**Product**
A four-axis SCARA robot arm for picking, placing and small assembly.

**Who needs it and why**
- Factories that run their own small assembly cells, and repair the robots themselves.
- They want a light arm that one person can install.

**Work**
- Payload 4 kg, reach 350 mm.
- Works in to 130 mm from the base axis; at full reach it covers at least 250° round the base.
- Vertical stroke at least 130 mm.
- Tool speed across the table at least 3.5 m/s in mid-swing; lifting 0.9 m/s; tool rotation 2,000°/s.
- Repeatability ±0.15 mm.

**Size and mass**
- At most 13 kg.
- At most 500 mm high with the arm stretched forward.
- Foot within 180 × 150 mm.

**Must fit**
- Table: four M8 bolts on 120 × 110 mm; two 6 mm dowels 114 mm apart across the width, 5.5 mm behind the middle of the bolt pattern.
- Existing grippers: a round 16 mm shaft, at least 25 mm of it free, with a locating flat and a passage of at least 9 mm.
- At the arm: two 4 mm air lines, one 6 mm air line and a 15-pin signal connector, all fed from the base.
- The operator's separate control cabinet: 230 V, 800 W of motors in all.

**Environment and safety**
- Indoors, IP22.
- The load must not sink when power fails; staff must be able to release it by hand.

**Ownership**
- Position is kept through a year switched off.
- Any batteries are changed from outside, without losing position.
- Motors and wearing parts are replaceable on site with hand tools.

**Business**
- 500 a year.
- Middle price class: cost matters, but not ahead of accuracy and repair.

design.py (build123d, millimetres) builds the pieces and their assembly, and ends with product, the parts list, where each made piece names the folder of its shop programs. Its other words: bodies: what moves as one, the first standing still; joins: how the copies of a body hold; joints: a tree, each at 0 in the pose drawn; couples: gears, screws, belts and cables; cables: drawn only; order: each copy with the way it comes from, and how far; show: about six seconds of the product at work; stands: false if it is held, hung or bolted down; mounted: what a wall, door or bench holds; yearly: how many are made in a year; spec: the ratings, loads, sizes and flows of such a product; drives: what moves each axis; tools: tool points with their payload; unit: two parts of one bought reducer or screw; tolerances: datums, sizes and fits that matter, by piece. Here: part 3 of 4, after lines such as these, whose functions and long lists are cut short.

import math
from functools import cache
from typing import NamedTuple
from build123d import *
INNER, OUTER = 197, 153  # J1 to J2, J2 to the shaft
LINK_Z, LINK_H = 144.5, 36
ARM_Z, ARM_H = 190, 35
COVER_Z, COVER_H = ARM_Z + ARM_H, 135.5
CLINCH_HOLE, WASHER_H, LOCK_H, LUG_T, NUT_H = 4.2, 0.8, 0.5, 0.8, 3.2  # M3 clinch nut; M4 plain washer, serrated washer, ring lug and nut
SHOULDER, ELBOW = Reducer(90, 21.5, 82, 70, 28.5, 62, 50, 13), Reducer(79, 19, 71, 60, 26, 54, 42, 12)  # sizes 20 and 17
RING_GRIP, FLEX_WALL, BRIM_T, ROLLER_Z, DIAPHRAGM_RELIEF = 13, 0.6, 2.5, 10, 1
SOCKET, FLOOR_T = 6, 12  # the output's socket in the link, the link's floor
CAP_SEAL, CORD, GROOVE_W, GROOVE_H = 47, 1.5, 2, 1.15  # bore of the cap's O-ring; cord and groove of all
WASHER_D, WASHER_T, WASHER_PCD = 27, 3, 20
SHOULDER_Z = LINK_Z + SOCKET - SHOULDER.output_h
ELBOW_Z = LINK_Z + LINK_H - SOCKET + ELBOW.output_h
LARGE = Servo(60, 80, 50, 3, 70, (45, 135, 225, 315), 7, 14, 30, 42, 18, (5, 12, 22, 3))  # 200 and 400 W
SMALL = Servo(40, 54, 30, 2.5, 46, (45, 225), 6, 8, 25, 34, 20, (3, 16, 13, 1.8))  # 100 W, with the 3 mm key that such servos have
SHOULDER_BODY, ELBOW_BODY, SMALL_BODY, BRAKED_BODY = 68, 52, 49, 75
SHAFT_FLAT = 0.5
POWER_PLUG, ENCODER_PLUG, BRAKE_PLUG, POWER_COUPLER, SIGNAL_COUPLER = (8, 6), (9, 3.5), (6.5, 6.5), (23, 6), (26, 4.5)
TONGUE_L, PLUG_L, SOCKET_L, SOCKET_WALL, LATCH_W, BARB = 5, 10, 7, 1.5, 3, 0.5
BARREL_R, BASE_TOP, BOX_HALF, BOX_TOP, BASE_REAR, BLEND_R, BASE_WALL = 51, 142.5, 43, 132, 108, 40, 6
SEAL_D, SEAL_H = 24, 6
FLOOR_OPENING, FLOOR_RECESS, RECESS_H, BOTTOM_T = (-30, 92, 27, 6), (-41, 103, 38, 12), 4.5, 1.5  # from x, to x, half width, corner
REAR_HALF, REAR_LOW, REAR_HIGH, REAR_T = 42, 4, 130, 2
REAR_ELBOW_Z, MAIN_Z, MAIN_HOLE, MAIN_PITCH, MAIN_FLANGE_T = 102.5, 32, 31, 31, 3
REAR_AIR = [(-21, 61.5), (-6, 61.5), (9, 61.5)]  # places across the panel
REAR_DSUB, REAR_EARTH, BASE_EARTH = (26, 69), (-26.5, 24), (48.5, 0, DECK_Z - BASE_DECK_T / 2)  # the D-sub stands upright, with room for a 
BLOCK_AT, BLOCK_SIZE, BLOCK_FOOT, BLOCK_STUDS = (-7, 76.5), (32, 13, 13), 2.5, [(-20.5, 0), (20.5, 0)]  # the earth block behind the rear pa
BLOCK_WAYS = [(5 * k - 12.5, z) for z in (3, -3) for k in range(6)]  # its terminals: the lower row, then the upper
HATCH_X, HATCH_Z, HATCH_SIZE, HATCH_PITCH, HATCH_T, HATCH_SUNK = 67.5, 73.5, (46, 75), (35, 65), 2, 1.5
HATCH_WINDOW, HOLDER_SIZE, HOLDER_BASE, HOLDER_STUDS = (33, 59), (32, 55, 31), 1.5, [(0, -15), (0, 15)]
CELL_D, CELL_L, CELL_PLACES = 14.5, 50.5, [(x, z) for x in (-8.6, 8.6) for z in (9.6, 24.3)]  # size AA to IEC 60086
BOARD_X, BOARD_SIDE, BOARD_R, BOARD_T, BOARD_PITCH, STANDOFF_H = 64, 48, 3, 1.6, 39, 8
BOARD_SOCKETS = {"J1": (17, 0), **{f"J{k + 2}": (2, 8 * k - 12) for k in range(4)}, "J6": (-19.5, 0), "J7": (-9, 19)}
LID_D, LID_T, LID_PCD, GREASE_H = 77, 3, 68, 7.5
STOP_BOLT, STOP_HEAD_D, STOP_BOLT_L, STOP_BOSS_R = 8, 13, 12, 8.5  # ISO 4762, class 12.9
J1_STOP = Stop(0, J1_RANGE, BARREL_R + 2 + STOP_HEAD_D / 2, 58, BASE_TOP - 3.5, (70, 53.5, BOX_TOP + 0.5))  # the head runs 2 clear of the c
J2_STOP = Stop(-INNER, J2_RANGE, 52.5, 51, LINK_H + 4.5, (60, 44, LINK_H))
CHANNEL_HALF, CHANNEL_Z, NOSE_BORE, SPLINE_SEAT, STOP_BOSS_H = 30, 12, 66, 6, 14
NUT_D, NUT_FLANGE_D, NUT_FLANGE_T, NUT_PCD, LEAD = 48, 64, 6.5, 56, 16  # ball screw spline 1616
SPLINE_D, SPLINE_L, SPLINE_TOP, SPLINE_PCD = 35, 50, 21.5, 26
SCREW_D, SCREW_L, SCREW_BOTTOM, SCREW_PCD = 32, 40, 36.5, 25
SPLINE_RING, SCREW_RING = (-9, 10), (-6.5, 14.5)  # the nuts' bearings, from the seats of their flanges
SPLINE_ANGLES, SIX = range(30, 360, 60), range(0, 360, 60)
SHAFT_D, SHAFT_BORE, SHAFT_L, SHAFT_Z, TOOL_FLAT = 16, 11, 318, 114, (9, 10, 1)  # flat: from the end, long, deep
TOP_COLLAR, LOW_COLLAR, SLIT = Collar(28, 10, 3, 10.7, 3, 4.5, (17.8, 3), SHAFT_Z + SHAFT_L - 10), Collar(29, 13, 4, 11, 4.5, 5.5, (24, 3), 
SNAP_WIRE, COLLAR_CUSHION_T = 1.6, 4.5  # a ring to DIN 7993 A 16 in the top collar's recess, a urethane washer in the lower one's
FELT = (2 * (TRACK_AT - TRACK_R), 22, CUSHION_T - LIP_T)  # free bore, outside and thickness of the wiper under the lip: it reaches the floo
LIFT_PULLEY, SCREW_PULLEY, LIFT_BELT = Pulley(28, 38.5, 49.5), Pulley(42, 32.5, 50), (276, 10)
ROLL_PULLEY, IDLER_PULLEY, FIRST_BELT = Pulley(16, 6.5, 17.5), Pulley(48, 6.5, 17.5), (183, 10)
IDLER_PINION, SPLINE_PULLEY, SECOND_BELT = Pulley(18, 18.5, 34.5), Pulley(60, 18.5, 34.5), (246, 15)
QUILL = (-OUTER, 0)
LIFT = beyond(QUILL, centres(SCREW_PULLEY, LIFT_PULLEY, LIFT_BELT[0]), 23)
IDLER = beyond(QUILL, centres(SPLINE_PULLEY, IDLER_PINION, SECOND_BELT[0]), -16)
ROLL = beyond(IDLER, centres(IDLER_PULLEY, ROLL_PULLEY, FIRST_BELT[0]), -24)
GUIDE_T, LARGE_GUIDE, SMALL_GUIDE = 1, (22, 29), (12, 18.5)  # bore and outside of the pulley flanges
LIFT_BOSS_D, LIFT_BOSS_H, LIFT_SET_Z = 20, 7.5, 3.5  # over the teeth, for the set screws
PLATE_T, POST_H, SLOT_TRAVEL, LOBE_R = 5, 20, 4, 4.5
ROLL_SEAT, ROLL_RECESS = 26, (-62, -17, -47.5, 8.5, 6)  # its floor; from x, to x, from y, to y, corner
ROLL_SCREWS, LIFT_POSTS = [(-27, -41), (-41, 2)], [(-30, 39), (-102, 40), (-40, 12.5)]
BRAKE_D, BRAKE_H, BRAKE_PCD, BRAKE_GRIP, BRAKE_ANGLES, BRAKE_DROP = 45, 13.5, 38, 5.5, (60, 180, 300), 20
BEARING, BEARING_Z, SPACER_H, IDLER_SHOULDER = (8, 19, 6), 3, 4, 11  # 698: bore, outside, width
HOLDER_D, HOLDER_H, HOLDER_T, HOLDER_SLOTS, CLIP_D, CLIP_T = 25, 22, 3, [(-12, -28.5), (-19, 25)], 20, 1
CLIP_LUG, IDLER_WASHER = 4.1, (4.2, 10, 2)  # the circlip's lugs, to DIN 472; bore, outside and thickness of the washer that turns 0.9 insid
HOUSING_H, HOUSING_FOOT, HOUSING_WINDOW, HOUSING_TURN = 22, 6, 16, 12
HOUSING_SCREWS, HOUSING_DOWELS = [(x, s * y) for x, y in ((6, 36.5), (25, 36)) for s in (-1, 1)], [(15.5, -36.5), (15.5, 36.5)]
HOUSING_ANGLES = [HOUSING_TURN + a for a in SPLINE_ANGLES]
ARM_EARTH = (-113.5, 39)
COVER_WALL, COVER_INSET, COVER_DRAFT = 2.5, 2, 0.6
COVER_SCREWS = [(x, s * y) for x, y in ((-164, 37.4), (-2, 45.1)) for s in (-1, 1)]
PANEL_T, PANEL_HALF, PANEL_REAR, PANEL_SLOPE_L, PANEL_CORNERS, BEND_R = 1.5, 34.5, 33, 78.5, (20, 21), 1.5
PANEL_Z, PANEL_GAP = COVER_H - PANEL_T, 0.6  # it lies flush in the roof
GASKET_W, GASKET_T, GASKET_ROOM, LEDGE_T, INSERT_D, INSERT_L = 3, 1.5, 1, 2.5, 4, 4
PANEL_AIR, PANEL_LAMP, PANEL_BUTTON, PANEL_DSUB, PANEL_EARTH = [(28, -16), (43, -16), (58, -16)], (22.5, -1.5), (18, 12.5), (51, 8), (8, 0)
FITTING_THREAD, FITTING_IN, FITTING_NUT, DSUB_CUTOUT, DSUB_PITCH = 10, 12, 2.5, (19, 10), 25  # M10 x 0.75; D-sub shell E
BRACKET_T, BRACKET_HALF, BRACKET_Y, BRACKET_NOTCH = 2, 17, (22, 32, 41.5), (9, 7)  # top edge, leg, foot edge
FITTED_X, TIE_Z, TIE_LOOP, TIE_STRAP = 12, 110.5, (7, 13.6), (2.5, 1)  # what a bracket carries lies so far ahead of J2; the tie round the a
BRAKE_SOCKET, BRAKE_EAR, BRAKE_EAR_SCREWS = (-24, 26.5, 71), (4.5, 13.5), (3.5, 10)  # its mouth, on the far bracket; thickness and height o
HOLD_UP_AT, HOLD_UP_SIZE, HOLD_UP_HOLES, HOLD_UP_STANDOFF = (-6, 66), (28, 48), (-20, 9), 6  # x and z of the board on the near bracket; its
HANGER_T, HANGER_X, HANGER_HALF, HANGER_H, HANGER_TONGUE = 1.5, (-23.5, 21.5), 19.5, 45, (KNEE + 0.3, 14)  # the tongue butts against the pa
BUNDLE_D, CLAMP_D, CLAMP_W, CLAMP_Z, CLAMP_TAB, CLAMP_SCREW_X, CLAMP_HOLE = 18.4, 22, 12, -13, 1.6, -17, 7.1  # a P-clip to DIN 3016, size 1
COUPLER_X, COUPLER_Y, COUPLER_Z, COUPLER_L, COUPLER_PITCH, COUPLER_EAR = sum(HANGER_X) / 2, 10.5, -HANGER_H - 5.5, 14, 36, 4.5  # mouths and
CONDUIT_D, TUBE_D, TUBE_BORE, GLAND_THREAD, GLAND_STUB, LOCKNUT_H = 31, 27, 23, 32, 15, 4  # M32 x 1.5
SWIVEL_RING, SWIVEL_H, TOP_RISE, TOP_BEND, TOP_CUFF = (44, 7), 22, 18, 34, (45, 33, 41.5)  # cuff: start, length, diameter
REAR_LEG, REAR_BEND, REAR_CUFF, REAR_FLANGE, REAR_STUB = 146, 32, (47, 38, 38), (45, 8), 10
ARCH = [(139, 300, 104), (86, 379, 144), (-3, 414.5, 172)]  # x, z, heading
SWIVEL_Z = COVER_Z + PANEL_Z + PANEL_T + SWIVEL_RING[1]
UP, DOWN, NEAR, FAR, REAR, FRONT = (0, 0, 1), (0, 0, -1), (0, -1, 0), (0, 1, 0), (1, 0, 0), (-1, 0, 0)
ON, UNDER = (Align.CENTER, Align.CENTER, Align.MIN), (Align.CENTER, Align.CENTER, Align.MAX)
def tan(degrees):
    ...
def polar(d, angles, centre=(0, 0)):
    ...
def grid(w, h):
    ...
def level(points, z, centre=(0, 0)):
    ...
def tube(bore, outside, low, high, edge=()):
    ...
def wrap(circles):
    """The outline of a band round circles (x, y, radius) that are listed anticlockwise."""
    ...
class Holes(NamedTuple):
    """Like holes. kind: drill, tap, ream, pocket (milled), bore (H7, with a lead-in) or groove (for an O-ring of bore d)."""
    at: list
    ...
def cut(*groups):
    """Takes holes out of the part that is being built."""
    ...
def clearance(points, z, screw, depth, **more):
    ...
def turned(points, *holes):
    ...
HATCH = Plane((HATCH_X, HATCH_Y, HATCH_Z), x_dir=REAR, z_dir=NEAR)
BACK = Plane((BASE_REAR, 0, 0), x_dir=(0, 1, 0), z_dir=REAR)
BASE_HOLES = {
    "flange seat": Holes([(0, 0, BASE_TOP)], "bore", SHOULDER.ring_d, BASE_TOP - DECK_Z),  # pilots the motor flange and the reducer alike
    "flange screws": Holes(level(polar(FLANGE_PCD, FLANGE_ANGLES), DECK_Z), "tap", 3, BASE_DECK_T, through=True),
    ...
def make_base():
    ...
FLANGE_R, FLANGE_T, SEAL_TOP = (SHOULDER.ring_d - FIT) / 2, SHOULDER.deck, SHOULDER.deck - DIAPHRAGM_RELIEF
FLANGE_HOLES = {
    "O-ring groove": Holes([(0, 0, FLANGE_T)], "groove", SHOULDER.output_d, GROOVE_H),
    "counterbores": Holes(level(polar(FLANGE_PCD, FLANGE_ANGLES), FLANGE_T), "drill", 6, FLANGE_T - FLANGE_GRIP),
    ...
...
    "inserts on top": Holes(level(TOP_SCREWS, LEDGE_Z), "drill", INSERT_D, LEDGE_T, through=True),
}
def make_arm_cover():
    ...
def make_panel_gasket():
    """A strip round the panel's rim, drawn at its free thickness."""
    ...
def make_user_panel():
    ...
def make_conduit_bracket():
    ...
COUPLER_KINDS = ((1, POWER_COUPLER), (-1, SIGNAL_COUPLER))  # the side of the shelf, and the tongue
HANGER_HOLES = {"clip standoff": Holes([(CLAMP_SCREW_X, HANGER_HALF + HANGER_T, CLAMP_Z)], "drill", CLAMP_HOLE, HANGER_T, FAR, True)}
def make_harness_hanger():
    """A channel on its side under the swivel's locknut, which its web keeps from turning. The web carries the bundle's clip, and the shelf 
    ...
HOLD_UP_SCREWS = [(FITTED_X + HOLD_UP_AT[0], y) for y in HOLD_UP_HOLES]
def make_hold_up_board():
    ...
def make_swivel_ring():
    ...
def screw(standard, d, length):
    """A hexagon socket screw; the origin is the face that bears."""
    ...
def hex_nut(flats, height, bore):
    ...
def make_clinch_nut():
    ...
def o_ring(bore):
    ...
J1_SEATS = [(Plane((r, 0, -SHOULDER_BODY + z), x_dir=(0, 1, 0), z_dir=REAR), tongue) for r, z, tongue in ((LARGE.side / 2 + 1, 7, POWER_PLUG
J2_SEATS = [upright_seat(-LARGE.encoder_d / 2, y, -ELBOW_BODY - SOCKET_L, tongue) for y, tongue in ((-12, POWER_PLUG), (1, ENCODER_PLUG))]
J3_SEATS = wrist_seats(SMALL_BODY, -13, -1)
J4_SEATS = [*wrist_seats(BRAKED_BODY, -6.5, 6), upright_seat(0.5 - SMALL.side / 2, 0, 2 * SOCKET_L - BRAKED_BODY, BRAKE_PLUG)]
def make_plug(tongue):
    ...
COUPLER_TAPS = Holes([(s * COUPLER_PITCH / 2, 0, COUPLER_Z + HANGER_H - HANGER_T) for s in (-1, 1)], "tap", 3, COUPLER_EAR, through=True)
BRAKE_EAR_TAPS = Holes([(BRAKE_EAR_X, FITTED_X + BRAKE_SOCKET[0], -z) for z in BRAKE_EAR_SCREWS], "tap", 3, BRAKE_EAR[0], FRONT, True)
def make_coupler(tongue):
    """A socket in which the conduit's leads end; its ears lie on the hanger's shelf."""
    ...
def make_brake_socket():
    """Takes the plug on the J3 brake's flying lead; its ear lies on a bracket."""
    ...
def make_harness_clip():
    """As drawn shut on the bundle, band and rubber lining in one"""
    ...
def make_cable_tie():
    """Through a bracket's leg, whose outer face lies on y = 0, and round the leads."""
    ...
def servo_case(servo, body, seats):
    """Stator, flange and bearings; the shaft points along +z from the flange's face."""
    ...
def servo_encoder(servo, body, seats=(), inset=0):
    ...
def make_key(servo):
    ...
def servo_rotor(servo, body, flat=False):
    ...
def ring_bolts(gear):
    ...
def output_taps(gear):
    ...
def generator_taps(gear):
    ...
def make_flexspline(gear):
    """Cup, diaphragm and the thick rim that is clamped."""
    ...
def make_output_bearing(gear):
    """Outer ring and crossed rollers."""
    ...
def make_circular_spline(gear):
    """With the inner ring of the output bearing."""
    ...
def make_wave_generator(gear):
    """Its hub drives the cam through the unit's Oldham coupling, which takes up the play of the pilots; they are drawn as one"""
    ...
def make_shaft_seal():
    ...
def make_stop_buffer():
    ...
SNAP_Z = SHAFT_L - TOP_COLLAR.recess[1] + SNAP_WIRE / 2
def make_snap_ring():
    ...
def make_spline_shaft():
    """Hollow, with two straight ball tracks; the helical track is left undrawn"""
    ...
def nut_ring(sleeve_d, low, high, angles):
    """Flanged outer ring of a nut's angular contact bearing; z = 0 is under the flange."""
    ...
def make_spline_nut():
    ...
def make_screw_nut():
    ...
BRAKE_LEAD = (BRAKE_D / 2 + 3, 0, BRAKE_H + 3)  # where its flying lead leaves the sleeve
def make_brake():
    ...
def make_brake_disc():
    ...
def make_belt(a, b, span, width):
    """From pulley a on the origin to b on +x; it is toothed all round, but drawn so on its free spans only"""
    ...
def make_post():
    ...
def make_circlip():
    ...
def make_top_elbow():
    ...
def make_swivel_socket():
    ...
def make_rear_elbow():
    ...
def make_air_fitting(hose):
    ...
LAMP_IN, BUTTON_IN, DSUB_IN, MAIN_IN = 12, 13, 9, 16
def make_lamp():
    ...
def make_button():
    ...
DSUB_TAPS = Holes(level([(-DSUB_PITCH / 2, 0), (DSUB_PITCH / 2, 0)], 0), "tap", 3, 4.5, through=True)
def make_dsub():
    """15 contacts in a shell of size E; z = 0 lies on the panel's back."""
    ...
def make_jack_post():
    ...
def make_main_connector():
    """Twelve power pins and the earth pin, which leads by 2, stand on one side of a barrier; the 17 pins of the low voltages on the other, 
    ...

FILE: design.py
def make_cell_holder():
    wide, long, high = HOLDER_SIZE
    with BuildPart() as holder:
        with BuildSketch():
            RectangleRounded(wide, long, 4)
        extrude(amount=high)
        with Locations((0, 0, HOLDER_BASE)):
            Box(wide, CELL_L, high, align=ON, mode=Mode.SUBTRACT)
        cut(clearance(HOLDER_STUDS, HOLDER_BASE, 3, HOLDER_BASE))
    return holder.part


def make_cell():
    return turned([(0, 0), (CELL_D / 2, 0, 0.4), (CELL_D / 2, CELL_L - 1.2, 0.4), (2.5, CELL_L - 1.2), (2.5, CELL_L), (0, CELL_L)])


def make_ring_lug():
    with BuildPart() as lug:
        extrude(wrap([(0, 0, 4), (8, 0, 2)]) - disc(4.3), LUG_T, dir=UP)
        with Locations((9, 0, 2)):
            Cylinder(2, 6, rotation=(0, 90, 0))
    return lug.part


def make_frame_lug():
    """A ring terminal whose barrel is bent upright."""
    with BuildPart() as lug:
        extrude(wrap([(0, 0, 4), (6, 0, 2.2)]) - disc(4.3), LUG_T, dir=UP)
        with Locations((6, 0)):
            Cylinder(2, 10, align=ON)
    return lug.part


def make_earth_block():
    """Twelve push-in terminals on one bar, each for one conductor."""
    long, wide, high = BLOCK_SIZE
    with BuildPart() as block:
        with BuildSketch():
            RectangleRounded(2 * BLOCK_STUDS[1][0] + 7, wide, 2)
        extrude(amount=BLOCK_FOOT)
        Box(long, wide, high, align=ON)
        cut(clearance(BLOCK_STUDS, BLOCK_FOOT, 3, BLOCK_FOOT), Holes(level(BLOCK_WAYS, high), "drill", 3, 8))
    return block.part


def stud(d, length):
    return turned([(0, 0), (d / 2, 0), (d / 2, length, 0.3), (0, length)])


# ================================================================ places
LINK, ARM, COVER = Pos(Z=LINK_Z), Pos(-INNER, 0, ARM_Z), Pos(-INNER, 0, COVER_Z)
OVER = Rot(X=180)
GEARS = [Pos(Z=SHOULDER_Z), Pos(-INNER, 0, ELBOW_Z) * OVER]
REDUCERS = list(zip(GEARS, (SHOULDER, ELBOW)))
MOTORS = [place * Pos(Z=-gear.deck) for place, gear in REDUCERS]
SHAFT, SPLINE, HOUSING = Pos(-INNER - OUTER, 0), ARM * Pos(*QUILL, SPLINE_SEAT), ARM * Pos(*QUILL, ARM_H)
SCREW = HOUSING * Pos(Z=HOUSING_H)
SPLINE_WHEEL, SCREW_WHEEL = ARM * Pos(*QUILL, SPLINE_PULLEY.low), ARM * Pos(*QUILL, SCREW_PULLEY.high) * OVER
LIFT_PLATE, ROLL_PLATE, HOLDER = ARM * Pos(*LIFT, ARM_H + POST_H), ARM * Pos(*ROLL, ROLL_SEAT), ARM * AT_IDLER * Pos(Z=ARM_H)
SMALL_MOTORS = [place * Pos(Z=PLATE_T) * OVER for place in (LIFT_PLATE, ROLL_PLATE)]
LIFT_WHEEL, ROLL_WHEEL, PINION = ARM * Pos(*LIFT, LIFT_PULLEY.low), ARM * Pos(*ROLL, ROLL_PULLEY.low), ARM * Pos(*IDLER, IDLER_PINION.low)
BRAKE, BEARINGS = LIFT_PLATE * Pos(Z=-BRAKE_DROP - BRAKE_H), [HOLDER * Pos(Z=BEARING_Z + k * (BEARING[2] + SPACER_H)) for k in (0, 1)]
PANEL, SWIVEL = COVER * Pos(Z=PANEL_Z), Pos(-INNER, 0, SWIVEL_Z)
FLOOR, LID = Pos(Z=RECESS_H - BOTTOM_T), LINK * Pos(*TIP, LID_T) * OVER
BOARD = FLOOR * Pos(BOARD_X, 0, STANDOFF_H)
CELLS = HATCH.location * OVER
slope_seat = lambda place, above=PANEL_T: PANEL * SLOPED.location * Pos(place[0], -place[1], above)
rear_seat = lambda place, above=REAR_T: BACK.location * Pos(*place, above)
FITTINGS = [*map(rear_seat, REAR_AIR), *map(slope_seat, (*PANEL_AIR, PANEL_LAMP, PANEL_BUTTON))]
DSUBS = [rear_seat(REAR_DSUB, 0) * Rot(Z=90), slope_seat(PANEL_DSUB, 0) * Rot(Z=90)]
BLOCK = rear_seat(BLOCK_AT, 0) * OVER
EARTHS = [rear_seat(REAR_EARTH, 0) * OVER * Rot(Z=-90), slope_seat(PANEL_EARTH, 0) * OVER * Rot(Z=-90), Plane(BASE_EARTH, x_dir=DOWN, z_dir=REAR).location, ARM * Pos(*ARM_EARTH, ARM_H) * Rot(Z=180)]
LUGS = [place * Pos(Z=LOCK_H) for place in EARTHS] + [place * Pos(Z=LOCK_H + LUG_T + NUT_H) * Rot(Z=turn) for place, turn in zip(EARTHS, (0, 180))]
BRAKE_SEATS = [(Plane(BRAKE_SOCKET, x_dir=NEAR, z_dir=DOWN), BRAKE_PLUG)]
SOCKETS = [(place * seat.location, tongue) for place, seats in zip([*MOTORS, *SMALL_MOTORS, COVER], (J1_SEATS, J2_SEATS, J3_SEATS, J4_SEATS, BRAKE_SEATS)) for seat, tongue in seats]
POWER_PLUGS, ENCODER_PLUGS, BRAKE_PLUGS = ([place for place, tongue in SOCKETS if tongue == kind] for kind in (POWER_PLUG, ENCODER_PLUG, BRAKE_PLUG))
COUPLERS = [PANEL * Plane((COUPLER_X, side * COUPLER_Y, COUPLER_Z), x_dir=(-side, 0, 0), z_dir=DOWN).location for side, _ in COUPLER_KINDS]
HOLD_UP = COVER * Plane((HOLD_UP_AT[0], HOLD_UP_STANDOFF - BRACKET_Y[1] - BRACKET_T, HOLD_UP_AT[1]), x_dir=FRONT, z_dir=FAR).location


def on(place, holes, above=0):
    return [place * seat for seat in holes.seats(above)]


def spots(place, points, z, turn=Rot()):
    return [place * Pos(x, y, z) * turn for x, y in points]


def belt_place(start, end, pulley, width):
    return ARM * Pos(*start, (pulley.low + pulley.high - width) / 2) * Rot(Z=math.degrees(math.atan2(end[1] - start[1], end[0] - start[0])))

BRACKETS = [COVER, COVER * Rot(Z=180)]
TENSIONERS = spots(LIFT_PLATE * Pos(-LIFT[0], -LIFT[1]), LIFT_POSTS, PLATE_T) + spots(ARM, ROLL_SCREWS, ROLL_SEAT + PLATE_T) + spots(HOLDER, HOLDER_SLOTS, HOLDER_T)

if __name__ == "__main__":
    cap, button, sunk = (lambda d, length, s=s: screw(s, d, length) for s in ("ISO4762", "ISO7380", "ISO10642"))
    copies = lambda piece, places: [place * piece for place in places]
    face_seal = lambda bore: o_ring(bore + GROOVE_W - CORD)
    assembly = Compound(children=[
        make_base(),  # Base-1
        FLOOR * make_bottom_plate(),  # Bottom plate-1
        *copies(button(4, 8), on(Pos(), BASE_HOLES["bottom screws"], BOTTOM_T)),  # Bottom screw
        *copies(turned(tube(3, CLINCH_HOLE, 0, STANDOFF_H)), spots(FLOOR, BOARD_HOLES, 0) + spots(PANEL, TOPS, -STANDOFF_H)),  # Standoff
        BOARD * make_junction_board(),  # Junction board-1
        *copies(button(3, 6), spots(BOARD, grid(BOARD_PITCH, BOARD_PITCH), BOARD_T) + spots(HOLD_UP, HOLD_UP_SCREWS, BOARD_T)),  # Board screw
        BACK.location * make_rear_panel(),  # Rear panel-1
        *copies(button(3, 8), on(Pos(), BASE_HOLES["panel screws"], REAR_T)),  # Rear panel screw
        rear_seat((0, MAIN_Z)) * make_main_connector(),  # Main connector-1
        *copies(button(3, 8), on(BACK.location, REAR_HOLES["clinch nuts"], MAIN_FLANGE_T)),  # Connector screw
        *copies(make_clinch_nut(), [seat * OVER for seat in on(BACK.location, REAR_HOLES["clinch nuts"], -REAR_T)]),  # Clinch nut
        rear_seat((0, REAR_ELBOW_Z)) * Rot(Z=90) * make_rear_elbow(),  # Rear elbow-1
        *copies(hex_nut(36, LOCKNUT_H, GLAND_THREAD), [rear_seat((0, REAR_ELBOW_Z), -LOCKNUT_H), PANEL * Pos(Z=-HANGER_T - LOCKNUT_H)]),  # Locknut
        *copies(make_air_fitting(4), FITTINGS[0:2] + FITTINGS[3:5]),  # Small air fitting
        *copies(make_air_fitting(6), [FITTINGS[2], FITTINGS[5]]),  # Large air fitting
        *copies(hex_nut(12, FITTING_NUT, FITTING_THREAD), [seat * Pos(Z=-FITTING_NUT - z) for seats, z in ((FITTINGS[:3], REAR_T), (FITTINGS[3:], PANEL_T)) for seat in seats]),  # Panel nut
        *copies(make_dsub(), DSUBS),  # User connector
        *copies(make_jack_post(), on(DSUBS[0], DSUB_TAPS, REAR_T) + on(DSUBS[1], DSUB_TAPS, PANEL_T)),  # Jack post
        *copies(stud(4, 12), [EARTHS[0] * Pos(Z=-REAR_T), EARTHS[1] * Pos(Z=-PANEL_T)]),  # Earth stud
        *copies(turned(tube(4.3, 8, 0, LOCK_H)), EARTHS),  # Serrated washer
        *copies(make_ring_lug(), LUGS[:3] + LUGS[4:]),  # Earth lug
        LUGS[3] * make_frame_lug(),  # Frame lug-1
        *copies(hex_nut(7, NUT_H, 4), [place * Pos(Z=LUG_T) for place in LUGS[:2] + LUGS[4:]]),  # Earth nut
        *copies(cap(4, 8), [place * Pos(Z=LUG_T) for place in LUGS[2:4]]),  # Earth screw
        BLOCK * make_earth_block(),  # Earth block-1
        *copies(stud(3, 8), spots(BLOCK, BLOCK_STUDS, -REAR_T)),  # Block stud
        *copies(hex_nut(5.5, 2.4, 3), spots(BLOCK, BLOCK_STUDS, BLOCK_FOOT, Rot(Z=30))),  # Block nut
        HATCH.location * make_side_plate(),  # Side plate-1
        *copies(button(3, 6), on(Pos(), BASE_HOLES["hatch screws"], HATCH_T)),  # Side plate screw
        *copies(stud(3, 6), spots(CELLS, HOLDER_STUDS, -HATCH_T)),  # Holder stud
        CELLS * make_cell_holder(),  # Cell holder-1
        *copies(hex_nut(5.5, 2.4, 3), spots(CELLS, HOLDER_STUDS, HOLDER_BASE, Rot(Z=30))),  # Holder nut
        *copies(make_cell(), [CELLS * Pos(x, CELL_L / 2, z) * Rot(X=90) for x, z in CELL_PLACES]),  # Cell
        MOTORS[0] * make_motor_flange(),  # Motor flange-1
        *copies(cap(3, 16), on(MOTORS[0], FLANGE_HOLES["flange screws"])),  # Flange screw
        MOTORS[0] * Pos(Z=SEAL_TOP - SEAL_H) * make_shaft_seal(),  # Shaft seal-1
        MOTORS[0] * servo_case(LARGE, SHOULDER_BODY, J1_SEATS[:1]),  # J1 motor-1
        MOTORS[0] * servo_rotor(LARGE, SHOULDER_BODY),  # J1 rotor-1
        MOTORS[0] * servo_encoder(LARGE, SHOULDER_BODY, J1_SEATS[1:]),  # J1 encoder-1
        MOTORS[1] * servo_case(LARGE, ELBOW_BODY, J2_SEATS),  # J2 motor-1
        MOTORS[1] * servo_rotor(LARGE, ELBOW_BODY),  # J2 rotor-1
        MOTORS[1] * servo_encoder(LARGE, ELBOW_BODY, inset=2),  # J2 encoder-1
        *copies(cap(4, 14), [p for m in MOTORS for p in spots(m, polar(LARGE.pcd, LARGE.angles), -LARGE.flange_t, OVER)]),  # Servo screw
        *copies(make_plug(POWER_PLUG), POWER_PLUGS),  # Motor plug
        *copies(make_plug(ENCODER_PLUG), ENCODER_PLUGS),  # Encoder plug
        *copies(make_plug(BRAKE_PLUG), BRAKE_PLUGS),  # Brake plug
        *copies(make_key(LARGE), MOTORS),  # Key
        GEARS[0] * make_flexspline(SHOULDER),  # J1 flexspline-1
        GEARS[0] * make_output_bearing(SHOULDER),  # J1 output bearing-1
        GEARS[0] * make_circular_spline(SHOULDER),  # J1 circular spline-1
        GEARS[0] * make_wave_generator(SHOULDER),  # J1 wave generator-1
        GEARS[1] * make_flexspline(ELBOW),  # Flexspline-1
        GEARS[1] * make_output_bearing(ELBOW),  # Output bearing-1
        GEARS[1] * make_circular_spline(ELBOW),  # Circular spline-1
        GEARS[1] * make_wave_generator(ELBOW),  # Wave generator-1
        *copies(make_generator_washer(), [m * Pos(Z=LARGE.shaft_l) for m in MOTORS]),  # Generator washer
        *copies(cap(4, 10), [m * Pos(Z=LARGE.shaft_l + WASHER_T) for m in MOTORS]),  # Rotor screw
        *copies(cap(3, 8), [p for place, gear in REDUCERS for p in on(place, generator_taps(gear), WASHER_T)]),  # Generator screw
        *copies(cap(3, 20), [p for place, gear in REDUCERS for p in on(place, ring_bolts(gear), RING_GRIP - gear.ring_h)]),  # Ring screw
        *copies(cap(3, 20), [p for place, gear in REDUCERS for p in on(place, output_taps(gear), FLOOR_T)]),  # Output screw
        GEARS[0] * Pos(Z=-GROOVE_H / 2) * face_seal(SHOULDER.output_d),  # J1 ring seal-1
        GEARS[0] * Pos(Z=SHOULDER.output_h + GROOVE_H / 2) * face_seal(SHOULDER.output_seal),  # J1 output seal-1
        GEARS[1] * Pos(Z=-GROOVE_H / 2) * face_seal(ELBOW.output_d),  # Ring seal-1
        GEARS[1] * Pos(Z=ELBOW.output_h + GROOVE_H / 2) * face_seal(ELBOW.output_seal),  # Output seal-1
        LINK * make_inner_link(),  # Inner link-1
        LINK * Pos(Z=CAP_Z) * make_link_cap(),  # Link cap-1
        LINK * Pos(Z=CAP_Z + sum(CAP_GROOVE[1:]) / 2) * o_ring(SHOULDER.bore - GROOVE_H - CORD),  # Cap seal-1
        LID * make_link_cover(),  # Link cover-1
        *copies(sunk(3, 10), on(LINK * Pos(Z=CAP_Z), CAP_HOLES["screws"]) + on(LID, LID_HOLES["screws"])),  # Cap screw
        *copies(sunk(4, 8), on(LINK, LINK_HOLES["J1 grease plug"]) + on(LINK, LINK_HOLES["J2 grease plug"])),  # Plug screw
        on(Pos(), BASE_HOLES["transport lock"])[0] * sunk(4, 5),  # Blanking screw-1
        *copies(cap(STOP_BOLT, STOP_BOLT_L), on(LINK, LINK_HOLES["stop bolt"]) + on(ARM, FRAME_HOLES["stop bolt"])),  # Stop bolt
        *copies(make_stop_buffer(), [on(place, holes)[0] for place, stop in ((Pos(), J1_STOP), (LINK, J2_STOP)) for holes in stop.taps().values()]),  # Stop buffer
        ARM * make_arm_frame(),  # Arm frame-1
        SPLINE * nut_ring(SPLINE_D, *SPLINE_RING, SPLINE_ANGLES),  # Spline nut bearing-1
        SPLINE * make_spline_nut(),  # Spline nut-1
        SCREW * nut_ring(SCREW_D, *SCREW_RING, HOUSING_ANGLES),  # Screw nut bearing-1
        SCREW * make_screw_nut(),  # Screw nut-1
        *copies(cap(4, 12), spots(SPLINE, polar(NUT_PCD, SPLINE_ANGLES), NUT_FLANGE_T) + on(HOUSING, HOUSING_HOLES["nut screws"], NUT_FLANGE_T)),  # Nut screw
        SPLINE_WHEEL * make_spline_pulley(),  # Spline pulley-1
        SCREW_WHEEL * make_screw_pulley(),  # Screw pulley-1
        *copies(cap(3, 10), on(SPLINE_WHEEL, SPLINE_PULLEY_HOLES["screws"]) + on(SCREW_WHEEL, SCREW_PULLEY_HOLES["screws"])),  # Pulley screw
        HOUSING * make_nut_housing(),  # Nut housing-1
        *copies(turned([(0, 0), (1.5, 0, 0.3), (1.5, 10, 0.3), (0, 10)]), spots(HOUSING, HOUSING_DOWELS, -5)),  # Dowel
        *copies(cap(4, 12), on(HOUSING, HOUSING_HOLES["foot screws"])),  # Housing screw
        ARM * Pos(*QUILL) * make_nut_cover(),  # Nut cover-1
        *copies(cap(4, 8), on(ARM * Pos(*QUILL), NUT_COVER_HOLES["screws"])),  # Nut cover screw
        SHAFT * Pos(Z=SHAFT_Z) * make_spline_shaft(),  # Spline shaft-1
        SHAFT * Pos(Z=TOP_COLLAR.z) * make_top_collar(),  # Top collar-1
        on(SHAFT * Pos(Z=TOP_COLLAR.z), collar_holes(TOP_COLLAR)["clearance"])[0] * cap(3, 10),  # Top collar screw-1
        SHAFT * Pos(Z=LOW_COLLAR.z) * make_lower_collar(),  # Lower collar-1
        on(SHAFT * Pos(Z=LOW_COLLAR.z), collar_holes(LOW_COLLAR)["clearance"])[0] * cap(4, 10),  # Lower collar screw-1
        SHAFT * Pos(Z=SHAFT_Z + SNAP_Z) * make_snap_ring(),  # Snap ring-1
        SHAFT * Pos(Z=LOW_COLLAR.z + LOW_COLLAR.h - LOW_COLLAR.recess[1]) * turned(tube(SHAFT_D + 0.5, LOW_COLLAR.recess[0] + 0.2, 0, COLLAR_CUSHION_T, [0.4])),  # Collar cushion-1
        ARM * Pos(*QUILL, CUSHION_Z) * make_stop_cushion(),  # Stop cushion-1
        ARM * Pos(*QUILL, CUSHION_Z + CUSHION_LOW) * turned(tube(*FELT[:2], 0, FELT[2])),  # Felt wiper-1
        SMALL_MOTORS[0] * servo_case(SMALL, SMALL_BODY, J3_SEATS),  # Wrist motor-1
        SMALL_MOTORS[0] * servo_rotor(SMALL, SMALL_BODY),  # Wrist rotor-1
        SMALL_MOTORS[0] * servo_encoder(SMALL, SMALL_BODY),  # Wrist encoder-1
        SMALL_MOTORS[0] * make_key(SMALL),  # Lift key-1
        SMALL_MOTORS[1] * servo_case(SMALL, BRAKED_BODY, J4_SEATS),  # J4 motor-1
        SMALL_MOTORS[1] * servo_rotor(SMALL, BRAKED_BODY, flat=True),  # J4 rotor-1
        SMALL_MOTORS[1] * servo_encoder(SMALL, BRAKED_BODY),  # J4 encoder-1
        *copies(cap(4, 10), [p for m in SMALL_MOTORS for p in spots(m, polar(SMALL.pcd, SMALL.angles), -SMALL.flange_t, OVER)]),  # Wrist motor screw
        LIFT_PLATE * make_lift_plate(),  # Lift plate-1
        ROLL_PLATE * make_roll_plate(),  # Roll plate-1
        *copies(make_post(), spots(ARM, LIFT_POSTS, ARM_H)),  # Post
        *copies(turned(tube(4.3, 9, 0, WASHER_H)), TENSIONERS),  # Tension washer
        *copies(cap(4, 12), [place * Pos(Z=WASHER_H) for place in TENSIONERS]),  # Tension screw
        BRAKE * make_brake(),  # Brake-1
        BRAKE * make_brake_disc(),  # Brake disc-1
        *copies(turned(tube(3.2, 6, 0, BRAKE_DROP)), spots(LIFT_PLATE, polar(BRAKE_PCD, BRAKE_ANGLES), -BRAKE_DROP)),  # Brake spacer
        *copies(cap(3, 30), spots(LIFT_PLATE, polar(BRAKE_PCD, BRAKE_ANGLES), -BRAKE_DROP - BRAKE_GRIP, OVER)),  # Brake screw
        LIFT_WHEEL * make_lift_pulley(),  # Lift pulley-1
        *copies(make_large_flange(), [LIFT_WHEEL * Pos(Z=z) for z in (-GUIDE_T, LIFT_PULLEY.h)]),  # Large flange
        *copies(screw("ISO4026", 3, 6), [on(LIFT_WHEEL, holes, tip + 6 - LIFT_BOSS_D / 2)[0] for holes, tip in zip(LIFT_PULLEY_HOLES.values(), (LIFT_KEYWAY - 0.2, SMALL.shaft_d / 2))]),  # Lift set screw
        ROLL_WHEEL * make_roll_pulley(),  # Roll pulley-1
        *copies(make_small_flange(), [ROLL_WHEEL * Pos(Z=-GUIDE_T), PINION * Pos(Z=IDLER_PINION.h), PINION * Pos(Z=-GUIDE_T)]),  # Small flange
        ROLL_WHEEL * Pos(Z=ROLL_PULLEY.h) * make_roll_collar(),  # Roll collar-1
        *copies(screw("ISO4026", 3, 6), on(ROLL_WHEEL * Pos(Z=ROLL_PULLEY.h), ROLL_COLLAR_HOLES["set screws"], (SMALL.shaft_d - SMALL_GUIDE[1]) / 2 - SHAFT_FLAT + 6)),  # Roll set screw
        HOLDER * make_idler_holder(),  # Idler holder-1
        PINION * make_idler_shaft(),  # Idler shaft-1
        PINION * Pos(Z=-IDLER_SEAT) * make_idler_pulley(),  # Idler pulley-1
        *copies(turned(tube(BEARING[0], 11.5, 0, BEARING[2])), BEARINGS),  # Bearing inner ring
        *copies(turned([(5.8, 0.3), (8, 0.3), (8, 0), (BEARING[1] / 2, 0), (BEARING[1] / 2, BEARING[2]), (8, BEARING[2]), (8, BEARING[2] - 0.3), (5.8, BEARING[2] - 0.3)]), BEARINGS),  # Bearing outer ring
        BEARINGS[0] * Pos(Z=BEARING[2]) * make_idler_spacer(),  # Idler spacer-1
        HOLDER * Pos(Z=CLIP_Z) * make_circlip(),  # Circlip-1
        HOLDER * Pos(Z=CLIP_Z) * turned(tube(*IDLER_WASHER[:2], 0, IDLER_WASHER[2])),  # Idler washer-1
        HOLDER * Pos(Z=CLIP_Z + IDLER_WASHER[2]) * cap(4, 10),  # Idler screw-1
        belt_place(QUILL, LIFT, LIFT_PULLEY, LIFT_BELT[1]) * make_belt(SCREW_PULLEY, LIFT_PULLEY, math.dist(QUILL, LIFT), LIFT_BELT[1]),  # Lift belt-1
        belt_place(IDLER, ROLL, ROLL_PULLEY, FIRST_BELT[1]) * make_belt(IDLER_PULLEY, ROLL_PULLEY, math.dist(IDLER, ROLL), FIRST_BELT[1]),  # First roll belt-1
        belt_place(QUILL, IDLER, IDLER_PINION, SECOND_BELT[1]) * make_belt(SPLINE_PULLEY, IDLER_PINION, math.dist(QUILL, IDLER), SECOND_BELT[1]),  # Second roll belt-1
        *copies(make_conduit_bracket(), BRACKETS),  # Conduit bracket
        *copies(cap(3, 8), spots(COVER, FEET, BRACKET_T)),  # Bracket screw
        COUPLERS[0] * make_coupler(POWER_COUPLER),  # Power socket-1
        COUPLERS[0] * make_plug(POWER_COUPLER),  # Power plug-1
        COUPLERS[1] * make_coupler(SIGNAL_COUPLER),  # Signal socket-1
        COUPLERS[1] * make_plug(SIGNAL_COUPLER),  # Signal plug-1
        BRAKE_PLUGS[1] * make_brake_socket(),  # Brake socket-1
        *copies(button(3, 6), [p for place in COUPLERS for p in on(place, COUPLER_TAPS, HANGER_T)] + on(BRAKE_PLUGS[1], BRAKE_EAR_TAPS, BRACKET_T)),  # Socket screw
        *copies(make_cable_tie(), [place * Pos(-side * FITTED_X, BRACKET_Y[1] + BRACKET_T, TIE_Z) for place, side in zip(BRACKETS, (1, -1))]),  # Cable tie
        HOLD_UP * make_hold_up_board(),  # Hold-up board-1
        *copies(turned(tube(3, CLINCH_HOLE, 0, HOLD_UP_STANDOFF)), spots(HOLD_UP, HOLD_UP_SCREWS, -HOLD_UP_STANDOFF)),  # Short standoff
        PANEL * make_harness_hanger(),  # Harness hanger-1
        on(PANEL, HANGER_HOLES["clip standoff"])[0] * OVER * turned(tube(4, CLAMP_HOLE, 0, HANGER_HALF + HANGER_T - CLAMP_D / 2)),  # Clip standoff-1
        PANEL * Pos(Z=CLAMP_Z) * make_harness_clip(),  # Harness clip-1
        PANEL * Plane((CLAMP_SCREW_X, CLAMP_D / 2 - CLAMP_TAB, CLAMP_Z), z_dir=NEAR).location * cap(4, 8),  # Clip screw-1
        COVER * make_arm_cover(),  # Arm cover-1
        *copies(button(3, 8), spots(COVER, COVER_SCREWS, COVER_WALL)),  # Cover screw
        PANEL * make_user_panel(),  # User panel-1
        COVER * make_panel_gasket(),  # Panel gasket-1
        *copies(turned(tube(3, INSERT_D, -INSERT_L, 0)), [p for holes in ROOF_HOLES.values() for p in on(COVER, holes, GASKET_ROOM)]),  # Insert
        *copies(button(3, 6), [p for holes in ROOF_HOLES.values() for p in on(COVER, holes, GASKET_ROOM + PANEL_T)]),  # Panel screw
        *copies(button(3, 6), spots(PANEL, TOPS, PANEL_T)),  # Panel bracket screw
        FITTINGS[6] * make_lamp(),  # Lamp-1
        FITTINGS[7] * make_button(),  # Brake button-1
        PANEL * Pos(Z=PANEL_T) * make_swivel_ring(),  # Swivel ring-1
        PANEL * Pos(Z=PANEL_T + GROOVE_H / 2) * face_seal(GLAND_THREAD),  # Gland seal-1
        SWIVEL * make_swivel_socket(),  # Swivel socket-1
        SWIVEL * make_top_elbow(),  # Top elbow-1
    ])


# ================================================================ harness
def route(body, corners, d):
    """Points with their headings along a run from corner to corner, bent at a little over three diameters."""
    points = [Vector(p) for p in corners]
    ways = [(b - a).normalized() for a, b in zip(points, points[1:])]
    run = [(points[0], ways[0])]
    for corner, a, b in zip(points[1:], ways, ways[1:]):
        half, radius = a.get_angle(b) / 2, 3.1 * d
        middle = corner + (b - a).normalized() * (radius / math.cos(math.radians(half)) - radius)
        run += [(corner - a * radius * tan(half), a), (middle, (a + b).normalized()), (corner + b * radius * tan(half), b)]
    return [[body, [round(v, 2) for v in p], [round(v, 3) for v in way]] for p, way in [*run, (points[-1], ways[-1])]]


TOP_Z, GLAND_X, GLAND_Z = SWIVEL_Z + TOP_RISE + TOP_BEND, BASE_REAR + REAR_T - REAR_STUB - 1, SWIVEL_Z - GLAND_STUB - 1
sag = lambda r: r * (1 - math.sqrt(0.5))
HOSE = [("base", REAR_LEG, REAR_ELBOW_Z + sum(REAR_CUFF[:2]), 90), *[("base" if x > 0 else "link", x, z, heading) for x, z, heading in ARCH], ("swivel", sum(TOP_CUFF[:2]) - INNER, TOP_Z, 180)]
WAY = [("base", REAR_LEG - REAR_BEND, REAR_ELBOW_Z, 0), ("base", REAR_LEG - sag(REAR_BEND), REAR_ELBOW_Z + sag(REAR_BEND), 45), ("base", REAR_LEG, REAR_ELBOW_Z + REAR_BEND, 90), *HOSE,
       ("swivel", TOP_BEND - INNER, TOP_Z, 180), ("swivel", sag(TOP_BEND) - INNER, TOP_Z - sag(TOP_BEND), 225), ("swivel", -INNER, TOP_Z - TOP_BEND, 270)]


def along(way, y=0, out=0):
    """The conduit's centre line, or a line beside it."""
    return [[body, [round(x - out * math.sin(t), 2), round(y, 2), round(z + out * math.cos(t), 2)], [round(math.cos(t), 3), 0, round(math.sin(t), 3)]] for body, x, z, heading in way for t in [math.radians(heading)]]


def cable(d, finish, *runs):
    return {"d": d, "finish": finish, "through": [point for run in runs for point in run]}


def line(d, finish, place, base_corners, arm_corners):
    """Along corners in the base, through the conduit at a place (radius, angle) in the bundle, down the J2 axis to a level, and along corners in the arm."""
    y, out = polar(2 * place[0], place[1:])[0]
    *low, climb = base_corners
    high = [(out - INNER, y, GLAND_Z), (out - INNER, y, arm_corners[0]), *arm_corners[1:]]
    return cable(d, finish, route("base", [*low, (climb, y, REAR_ELBOW_Z + out), (GLAND_X, y, REAR_ELBOW_Z + out)], d), along(WAY, y, out), route("arm", high, d))


tail = lambda place, length: (place * Pos(Z=length)).position

plug = lambda place, further=0: tail(place, PLUG_L + further)
main = lambda y, z, x=BASE_REAR + REAR_T - MAIN_IN: (x, y, MAIN_Z + z)
socket = lambda name, above=0: (BOARD * Pos(*BOARD_SOCKETS[name], BOARD_T + 6 + above)).position
arm = lambda x, y, z: (x - INNER, y, z)
lug = lambda k, further=0: (LUGS[k] * Pos(12 + further, 0, 2)).position
frame_lug = lambda further=0: (LUGS[3] * Pos(6, 0, 10 + further)).position
terminal = lambda k, further=0: (BLOCK * Pos(*BLOCK_WAYS[k], BLOCK_SIZE[2] + further)).position
way_in = lambda side, k, further: Vector(arm(6.6 - 4.9 * k, side * COUPLER_Y, COVER_Z + PANEL_Z + COUPLER_Z - further))  # the leads of a harness plug or socket, from the rear
hold_up_lead = lambda further: (HOLD_UP * Pos(0, HOLD_UP_SIZE[1] / 2 + further, BOARD_T + 2.5)).position
brake_lead = lambda further: (BRAKE * Pos(*BRAKE_LEAD) * Pos(X=further)).position
POWER, SIGNAL, AIR, EARTH, CONTROL = "orange rubber", "dark grey rubber", "blue plastic", "green plastic", "red plastic"
OUTER_RING, INNER_RING = 7, 2.8  # the bundle, packed as the clip holds it: the outer leads press into its lining
MOTOR_PINS, EARTH_PIN = [(6, -7.5), (5, -2), (4, 9), (6, 4)], (10.2, 0)  # where the leads of J1 to J4 and the earth meet the main connector


def from_main(y, z, climb):
    return [main(y, z), main(y, z, climb), climb]


def from_board(name, k):
    """With slack to draw the rear panel back."""
    return [socket(name), socket(name, 22 + 2 * k), (88, 20 + 5 * k, 58 + 4 * k), (50, 20 + 5 * k, 78 + 5 * k), 58 + 2 * k]


def from_panel(place, depth, climb):
    return [tail(place, -depth), tail(place, climb - BASE_REAR - REAR_T), climb]


def into_socket(side, k):
    """From the soft edge of the clip's lining, a step aside into the back of a socket."""
    clip, back = COVER_Z + PANEL_Z + CLAMP_Z - CLAMP_W / 2 + 1, way_in(side, k, -COUPLER_L)
    return [clip - (clip - back.Z) / 4, back + Vector(0, 0, (clip - back.Z) / 4), back]


def panel_loop(place, depth, drop):
    """From the clip to a part on the user panel."""
    low = tail(place, -depth - drop)
    return [low.Z, low, tail(place, -depth)]


def tied(side, row, d, x):
    """The arm's leads lie in three rows against a bracket's leg, and the thin ones inside them."""
    return Vector(arm(x, side * (BRACKET_Y[1] - (d / 2 if d > 3 else TIE_LOOP[0] - d / 2) - 0.05), COVER_Z + TIE_Z + 4.5 * (1 - row)))


def arm_lead(d, finish, side, k, rise, row, reach, *corners):
    """From a harness plug down into its service loop, which rises again at (x, y); forward through the bracket's tie to x = reach, and along corners to its end."""
    start, x, y = way_in(side, k, PLUG_L), rise[0] - INNER, side * rise[1]
    floor, tie = start.Z - 3.11 * max(d, 3.5), tied(side, row, d, min(BRACKET_HALF, rise[0] - 4.2 * d))
    return cable(d, finish, route("arm", [start, (start.X, start.Y, floor), (x, y, floor), (x, y, tie.Z), tie, tied(side, row, d, reach), *corners], d))


def earth_tails(k):
    """The fourth core and the screen of a motor's lead leave its jacket behind the main connector, each for a terminal of its own."""
    y, z = MOTOR_PINS[k]
    runs = ((EARTH, k + 2, 5.5), ("tin", k + 8, 8))
    return [cable(1.5, finish, route("base", [main(y, z, 82), main(y, z, terminal(way, bend).X), terminal(way, bend), terminal(way)], 1.5)) for finish, way, bend in runs]


def into(place, rise):
    return plug(place, rise), plug(place)


def cell_loop(aside):
    """From the holder to the board, with slack to draw the holder out of the hatch."""
    start, end, z = (CELLS * Pos(0, HOLDER_SIZE[1] / 2, 22 + aside)).position, socket("J6") - Vector(0, aside, 0), socket("J6", 9).Z
    return route("base", [start, (start.X, start.Y, z), (50 + aside, -33 + aside, z), (20 + aside, -33 + aside, z), (41 + aside, -14 - aside, z), (end.X, end.Y, z), end], 2.5)


# The controller stands in its own cabinet; all rails come in at the main connector.
# Motor rails, 230 V three-phase from four servo drives, on twelve pins: J1 2.8 A, J2 1.6 A, J3 and J4 1.1 A rated. The mains fuses are in the controller.
# Each drive's current limit is set to the peak of its gearing: J1 4.5 A (73 N m), J2 2.4 A (34 N m), J3 3.3 A (450 N), J4 1.7 A (5 N m, to spare its last belt); it trips there on a blocked arm.
# 24 V, 0.7 A from the controller's brake supply, on six pins: the brakes of J3 and J4 (0.3 A each) on its brake output, the release button that bridges this output, the lamp (20 mA) on its servo-on output.
# In a power cut a 24 V battery unit of 1.2 Ah in the cabinet feeds the button alone; a diode in the brake output keeps it from feeding the rest of the cabinet.
# 5 V, 0.4 A from the drives, on two pins: through a resettable fuse on the junction board to the four encoders, each with one RS-485 pair (eight pins) back to its drive; their screens run through the board to one more pin.
# 3.6 V, 40 uA from each cell: through a diode and 220 ohms on the board to one encoder's backup input; a short there draws 16 mA.
# While the cells are out or the signal plug is drawn, 0.33 F on the hold-up board keeps each of the arm's three backup inputs over 2.75 V for 80 minutes; a service cell on that board holds them for longer.
# Another 0.33 F on the junction board does the same for J1, so that the cells are changed with the controller off.
# The two-channel stop circuit is in the controller: the drives brake the arm, then it takes their torque off and drops the brake output. A drive that trips or loses its supply shorts its motor within 15 ms.
# Toward the ends of J1 and J2 the controller lowers the speed to what the shorted motor stops in the way that is left (33 and 16 N m: 46 and 35 degrees from full speed with 4 kg).
# A trip there brings 2 J to a stop buffer, which gives 3 mm at 1 kN: 5 N m on a bolt that bears 58.
# Protective earth: one 1.5 mm2 lead from the main connector's leading pin to the earth block. That has a terminal each for the fourth core and the screen of every motor lead,
# for the lead to the rear panel's stud and on to the base, and for the one through the conduit to the user panel's stud and on to the arm frame.
# The leads are ETFE cores, braided where screened, in thin PUR jackets, and bear 360 degrees of twist a metre. Motors 4 x 0.5 mm2 (5 across), encoders 3 pairs of 0.14 (4.5),
# user signals 15 x 0.14 (5), brakes 4 x 0.25 (3.5), lamp and button 2 x 0.25 (3); with the air tubes they fill half of the elbows' bore. The arm's own leads don't twist, and are thinner.
# The bundle is gripped in the rear elbow and by the clip under the swivel, 0.66 m apart; J1 and J2 twist it by 190 degrees at most, 290 a metre. Nothing moves behind the clip.
# It is greased and laid up in a loose helix, which gives and takes the 24 mm by which a lead's way through the top elbow changes; the leads are drawn parallel
# The loops of the arm's own leads let the user panel rise 90, which brings both harness plugs into the open; those in the base let the rear panel stand 80 back.
CABLES = [
    cable(CONDUIT_D, "black plastic", along(HOSE)),  # the conduit, NW 26 polyamide
    cable(5, POWER, route("base", [main(*MOTOR_PINS[0]), main(*MOTOR_PINS[0], 76), (86, 31, 92), (55, 14, 92), *into(POWER_PLUGS[0], 17)], 5)),  # J1 motor
    cable(4, SIGNAL, route("base", [socket("J2"), socket("J2", plug(ENCODER_PLUGS[0]).Z - socket("J2").Z), *into(ENCODER_PLUGS[0], 4)], 4)),  # J1 encoder
    cable(4, SIGNAL, route("base", [main(-6, 2), main(-6, 2, 52), (50, 6, 74), (81, 2, 74), socket("J1", 20), socket("J1")], 4)),  # encoder supply and data
    cable(2.5, "red plastic", cell_loop(-1.3)),  # the four cells' plus poles
    cable(2.5, "black plastic", cell_loop(1.3)),  # their common minus
    cable(2.5, EARTH, route("base", [main(*EARTH_PIN), main(*EARTH_PIN, 86), (86.5, -13.5, 54), terminal(1, 8), terminal(1)], 2.5)),  # from the earth pin to the block
    *[tail_lead for k in range(4) for tail_lead in earth_tails(k)],
    cable(2.5, EARTH, route("base", [terminal(0), terminal(0, 8.5), (87, REAR_EARTH[0], 50), lug(0, 12), lug(0)], 2.5)),  # earth of the rear panel
    cable(2.5, EARTH, route("base", [lug(4), lug(4, 20), (92, -32, 66), (92, -30, 112), (66, -8, 116), (70, -3, 76), lug(2, 16), lug(2)], 2.5)),  # earth of the base
    line(5, POWER, (OUTER_RING, 35), from_main(*MOTOR_PINS[2], 68), into_socket(1, 0)),  # J3 motor
    line(5, POWER, (OUTER_RING, -5), from_main(*MOTOR_PINS[3], 73), into_socket(1, 1)),  # J4 motor
    line(5, POWER, (OUTER_RING, -46), from_main(*MOTOR_PINS[1], 78), into_socket(1, 2)),  # J2 motor
    line(4.5, SIGNAL, (OUTER_RING, 160), from_board("J4", 1), into_socket(-1, 0)),  # J3 encoder
    line(4.5, SIGNAL, (OUTER_RING, 196), from_board("J5", 2), into_socket(-1, 1)),  # J4 encoder
    line(4.5, SIGNAL, (OUTER_RING, 232), from_board("J3", 0), into_socket(-1, 2)),  # J2 encoder
    line(3.5, CONTROL, (OUTER_RING + 0.5, 129), from_main(-3, 9, 64), into_socket(-1, -0.85)),  # both brakes
    line(4, AIR, (INNER_RING, 136), from_panel(FITTINGS[0], FITTING_IN, 85.5), panel_loop(FITTINGS[3], FITTING_IN, 14.5)),
    line(4, AIR, (INNER_RING, 49), from_panel(FITTINGS[1], FITTING_IN, 80), panel_loop(FITTINGS[4], FITTING_IN, 13)),
    line(6, AIR, (OUTER_RING - 0.5, 92), from_panel(FITTINGS[2], FITTING_IN, 72), [320, arm(-30, 0, 320), *panel_loop(FITTINGS[5], FITTING_IN, 15)[1:]]),
    line(5, SIGNAL, (OUTER_RING, 272), from_panel(DSUBS[0], DSUB_IN + REAR_T, 81), panel_loop(DSUBS[1], DSUB_IN, 14)),  # user signals
    line(3, CONTROL, (INNER_RING, 209), from_main(-7, 8, 60), panel_loop(FITTINGS[6], LAMP_IN, 13)),  # lamp
    line(3, CONTROL, (INNER_RING, 336), from_main(-4, 5, 67), panel_loop(FITTINGS[7], BUTTON_IN, 13.5)),  # release button
    line(2.5, EARTH, (INNER_RING, 269), [terminal(7), terminal(7, 8), 87], [332, lug(1, 8) - Vector(0, 0, 22), lug(1, 8), lug(1)]),  # earth of the user panel
    cable(2.5, EARTH, route("arm", [lug(5), lug(5, 9.5), arm(-28, 18, 332), way_in(1, 3.4, -COUPLER_L - 9), way_in(1, 3.4, -COUPLER_L)], 2.5)),  # earth of the arm frame
    arm_lead(4.5, POWER, 1, 0, (31.5, 23.5), 0, -44, *into(POWER_PLUGS[2], 14)),  # J3 motor
    arm_lead(4.5, POWER, 1, 1, (24.5, 27), 1, -36, arm(-36, 29, 307), *into(POWER_PLUGS[3], 15)),  # J4 motor
    arm_lead(4.5, POWER, 1, 2, (17.7, 29.4), 2, -30, *into(POWER_PLUGS[1], 18)),  # J2 motor
    arm_lead(2.5, EARTH, 1, 3.4, (11, 26), 2, -22, arm(-26, 38, 316), arm(-34, 43, 295), arm(-50, 45.5, 266), arm(-95, 45.5, 266), frame_lug(26), frame_lug()),  # earth of the arm frame
    arm_lead(4, SIGNAL, -1, 0, (29.5, 21.5), 0, -35, arm(-34, -17, 312), *into(ENCODER_PLUGS[2], 15)),  # J3 encoder
    arm_lead(4, SIGNAL, -1, 1, (22.5, 25), 1, -31.5, *into(ENCODER_PLUGS[3], 8)),  # J4 encoder
    arm_lead(4, SIGNAL, -1, 2, (16, 27.5), 2, -28.5, *into(ENCODER_PLUGS[1], 12)),  # J2 encoder
    cable(3.5, SIGNAL, route("arm", [tied(-1, 2, 4, 6), hold_up_lead(16), hold_up_lead(0)], 3.5)),  # the three encoders' backup pairs, looped through the hold-up board
    arm_lead(3, CONTROL, -1, -0.85, (33, 14), 0, -30, arm(-48, -26, 326), *into(BRAKE_PLUGS[0], 32)),  # both brakes as far as the tie, and on to that of J4
    cable(2.5, CONTROL, route("arm", [tied(-1, 1, 2.5, -FITTED_X), tied(-1, 1, 2.5, -24), arm(-24, -26, 312), tail(BRAKE_PLUGS[1], -2 * (SOCKET_L + 1)), tail(BRAKE_PLUGS[1], -SOCKET_L - 1)], 2.5)),  # to the J3 brake's socket
    cable(2.5, CONTROL, route("arm", [brake_lead(0), brake_lead(10.5), brake_lead(10.5) + Vector(0, 0, 40), *into(BRAKE_PLUGS[1], 8)], 2.5)),  # the J3 brake's flying lead
]


# ================================================================ order of assembly
def some(name, first, last=None):
    return [f"{name}-{k}" for k in range(first, (last or first) + 1)]


def put(names, way=UP, travel=40):
    return {"put": names if isinstance(names, list) else [names], "from": [round(v, 4) for v in way], "travel": travel}


def group(name, first, *steps):
    return {"group": name, "steps": [{"put": first if isinstance(first, list) else [first]}, *steps]}


def members(steps):
    return [name for step in steps for name in (members(step["steps"]) if "steps" in step else step["put"]) if name[0] != "@"]


def reducer_parts(k):
    """Of joint k: flexspline, output bearing, circular spline, wave generator, and the O-rings on its ring and its output."""
    return [f"J1 {name}-1" if k == 1 else f"{name.capitalize()}-1" for name in ("flexspline", "output bearing", "circular spline", "wave generator", "ring seal", "output seal")]


def reducer_steps(k, way):
    """Onto the keyed shaft of joint k."""
    return [put(reducer_parts(k)[4], way), put(reducer_parts(k)[:4], way, 60), put(some("Ring screw", 12 * k - 11, 12 * k), way),
            put(f"Generator washer-{k}", way), put([f"Rotor screw-{k}", *some("Generator screw", 2 * k - 1, 2 * k)], way)]


def sidelong(name, start, end, slack, height):
    """Brought in off its place by slack, the way from start to end, so that a pulley's flange passes in the wide part of a belt's loop."""
    way = (Vector(*end) - Vector(*start)).normalized() * slack
    return {"put": [name], "path": [[round(way.X, 2), round(way.Y, 2), 0], [0, 0, height]]}


motor = lambda name: [f"{name} {part}-1" for part in ("motor", "rotor", "encoder")]
earth_stud = lambda k, way: [put(f"{name}-{n}", way) for name, n in (("Serrated washer", k), ("Earth lug", k), ("Earth nut", k), ("Earth lug", k + 3), ("Earth nut", k + 2))]
earth_screw = lambda k, terminal, way, travel: [put(name, way, travel) for name in (f"Serrated washer-{k + 2}", terminal, f"Earth screw-{k}")]
buffer_steps = lambda stop, first: [put(f"Stop buffer-{k}", holes.out, 20) for k, holes in enumerate(stop.taps().values(), first)]
IN = tuple(-SLOPED.z_dir)
BASE_STEPS = [
    {"put": ["Base-1"]}, *buffer_steps(J1_STOP, 1),
    group("J1 drive", motor("J1"), put("Motor flange-1"), put(some("Servo screw", 1, 4), DOWN, 100), put("Shaft seal-1"), put("Key-1", REAR, 10)),
    put("@J1 drive", UP, 130), put(some("Flange screw", 1, 8), UP, 50), *reducer_steps(1, UP), put("Blanking screw-1", NEAR), put(["Motor plug-1", "Encoder plug-1"], REAR, 100), *earth_screw(1, "Earth lug-3", REAR, 80),
]
LINK_STEPS = [
    group("link", "Inner link-1", put("J1 output seal-1", DOWN), put("Stop bolt-1", DOWN), *buffer_steps(J2_STOP, 3), put("Output seal-1")),
    put("@link"), put(some("Output screw", 1, 12)),
    group("cap", "Link cap-1", put("Cap seal-1", DOWN)), put("@cap"), put(some("Cap screw", 1, 4)), put(some("Plug screw", 1, 2), NEAR),
]
ARM_STEPS = [
    group("outer arm", "Arm frame-1",
          put(motor("J2"), UP, 60), put(some("Servo screw", 5, 8), UP, 80), {"put": ["Key-2"], "path": [[8, 0, 0], [0, 0, -40]]}, *reducer_steps(2, DOWN), put("Stop bolt-2", DOWN),
          put(["Spline nut bearing-1", "Spline nut-1"], UP, 70), put(some("Nut screw", 1, 6), UP, 50), put("Spline pulley-1"), put(some("Pulley screw", 1, 6)),
          # The idler takes both roll belts in with it, and the roll pulley is dropped into the first and slid back
          group("idler", "Idler holder-1",
                put(["Bearing outer ring-1", "Bearing inner ring-1"]), put("Idler spacer-1"), put(["Bearing outer ring-2", "Bearing inner ring-2"]), put("Circlip-1"),
                group("double pulley", "Idler shaft-1", put("Small flange-2"), put("Small flange-3", DOWN), put("Idler pulley-1", DOWN)), put("@double pulley", DOWN), put("Idler washer-1"), put("Idler screw-1"),
                sidelong("Second roll belt-1", QUILL, IDLER, math.dist(QUILL, IDLER), -40), put("First roll belt-1", DOWN)),
          put("@idler", UP, 60), put(some("Tension washer", 6, 7)), put(some("Tension screw", 6, 7)),
          group("J4 drive", motor("J4"),
                group("roll pulley", "Roll pulley-1", put("Small flange-1", DOWN), put("Roll collar-1")), put("@roll pulley", DOWN), put(some("Roll set screw", 1, 2), REAR),
                put("Roll plate-1", DOWN), put(some("Wrist motor screw", 3, 4), UP, 100)),
          sidelong("@J4 drive", ROLL, IDLER, 5.5, 100), put(some("Tension washer", 4, 5), UP, 110), put(some("Tension screw", 4, 5), UP, 110),
          put(some("Dowel", 1, 2)), put(some("Post", 1, 3), UP, 100), *earth_screw(2, "Frame lug-1", UP, 40),
          # The lift belt comes with its drive; the housing goes over it, and the screw pulley down into its loop
          group("J3 drive", motor("Wrist"),
                put("Lift key-1", REAR, 10), put("Lift plate-1", DOWN), put(some("Wrist motor screw", 1, 2), UP, 80),
                group("lift pulley", "Lift pulley-1", put("Large flange-1", DOWN), put("Large flange-2")), put("@lift pulley", DOWN), put("Lift set screw-1", REAR), put("Lift set screw-2", NEAR),
                sidelong("Lift belt-1", QUILL, LIFT, math.dist(QUILL, LIFT), -40),
                group("brake", ["Brake-1", "Brake disc-1"], put(some("Brake spacer", 1, 3))), put("@brake", DOWN), put(some("Brake screw", 1, 3), DOWN)),
          put("@J3 drive", UP, 120), put("Nut housing-1"), put(some("Housing screw", 1, 4), UP, 60),
          group("lift nut", ["Screw nut bearing-1", "Screw nut-1"], put("Screw pulley-1", DOWN), put(some("Pulley screw", 7, 12), DOWN)), put("@lift nut"),
          # The shaft is run through its stroke to centre the screw nut, which is screwed down only then
          put("Spline shaft-1", UP, 200), put(some("Nut screw", 7, 12)), put(some("Tension washer", 1, 3), UP, 80), put(some("Tension screw", 1, 3), UP, 80),
          group("wiper", "Stop cushion-1", put("Felt wiper-1", DOWN, 20)), put("@wiper", UP, 190),
          put("Nut cover-1", DOWN, 90), put(some("Nut cover screw", 1, 3), DOWN, 90),
          group("lower stop", "Lower collar-1", put("Collar cushion-1")), put("@lower stop", DOWN, 50), put("Lower collar screw-1", NEAR),
          put([*some("Motor plug", 2, 4), *some("Encoder plug", 2, 4), "Brake plug-1"], UP, 60),
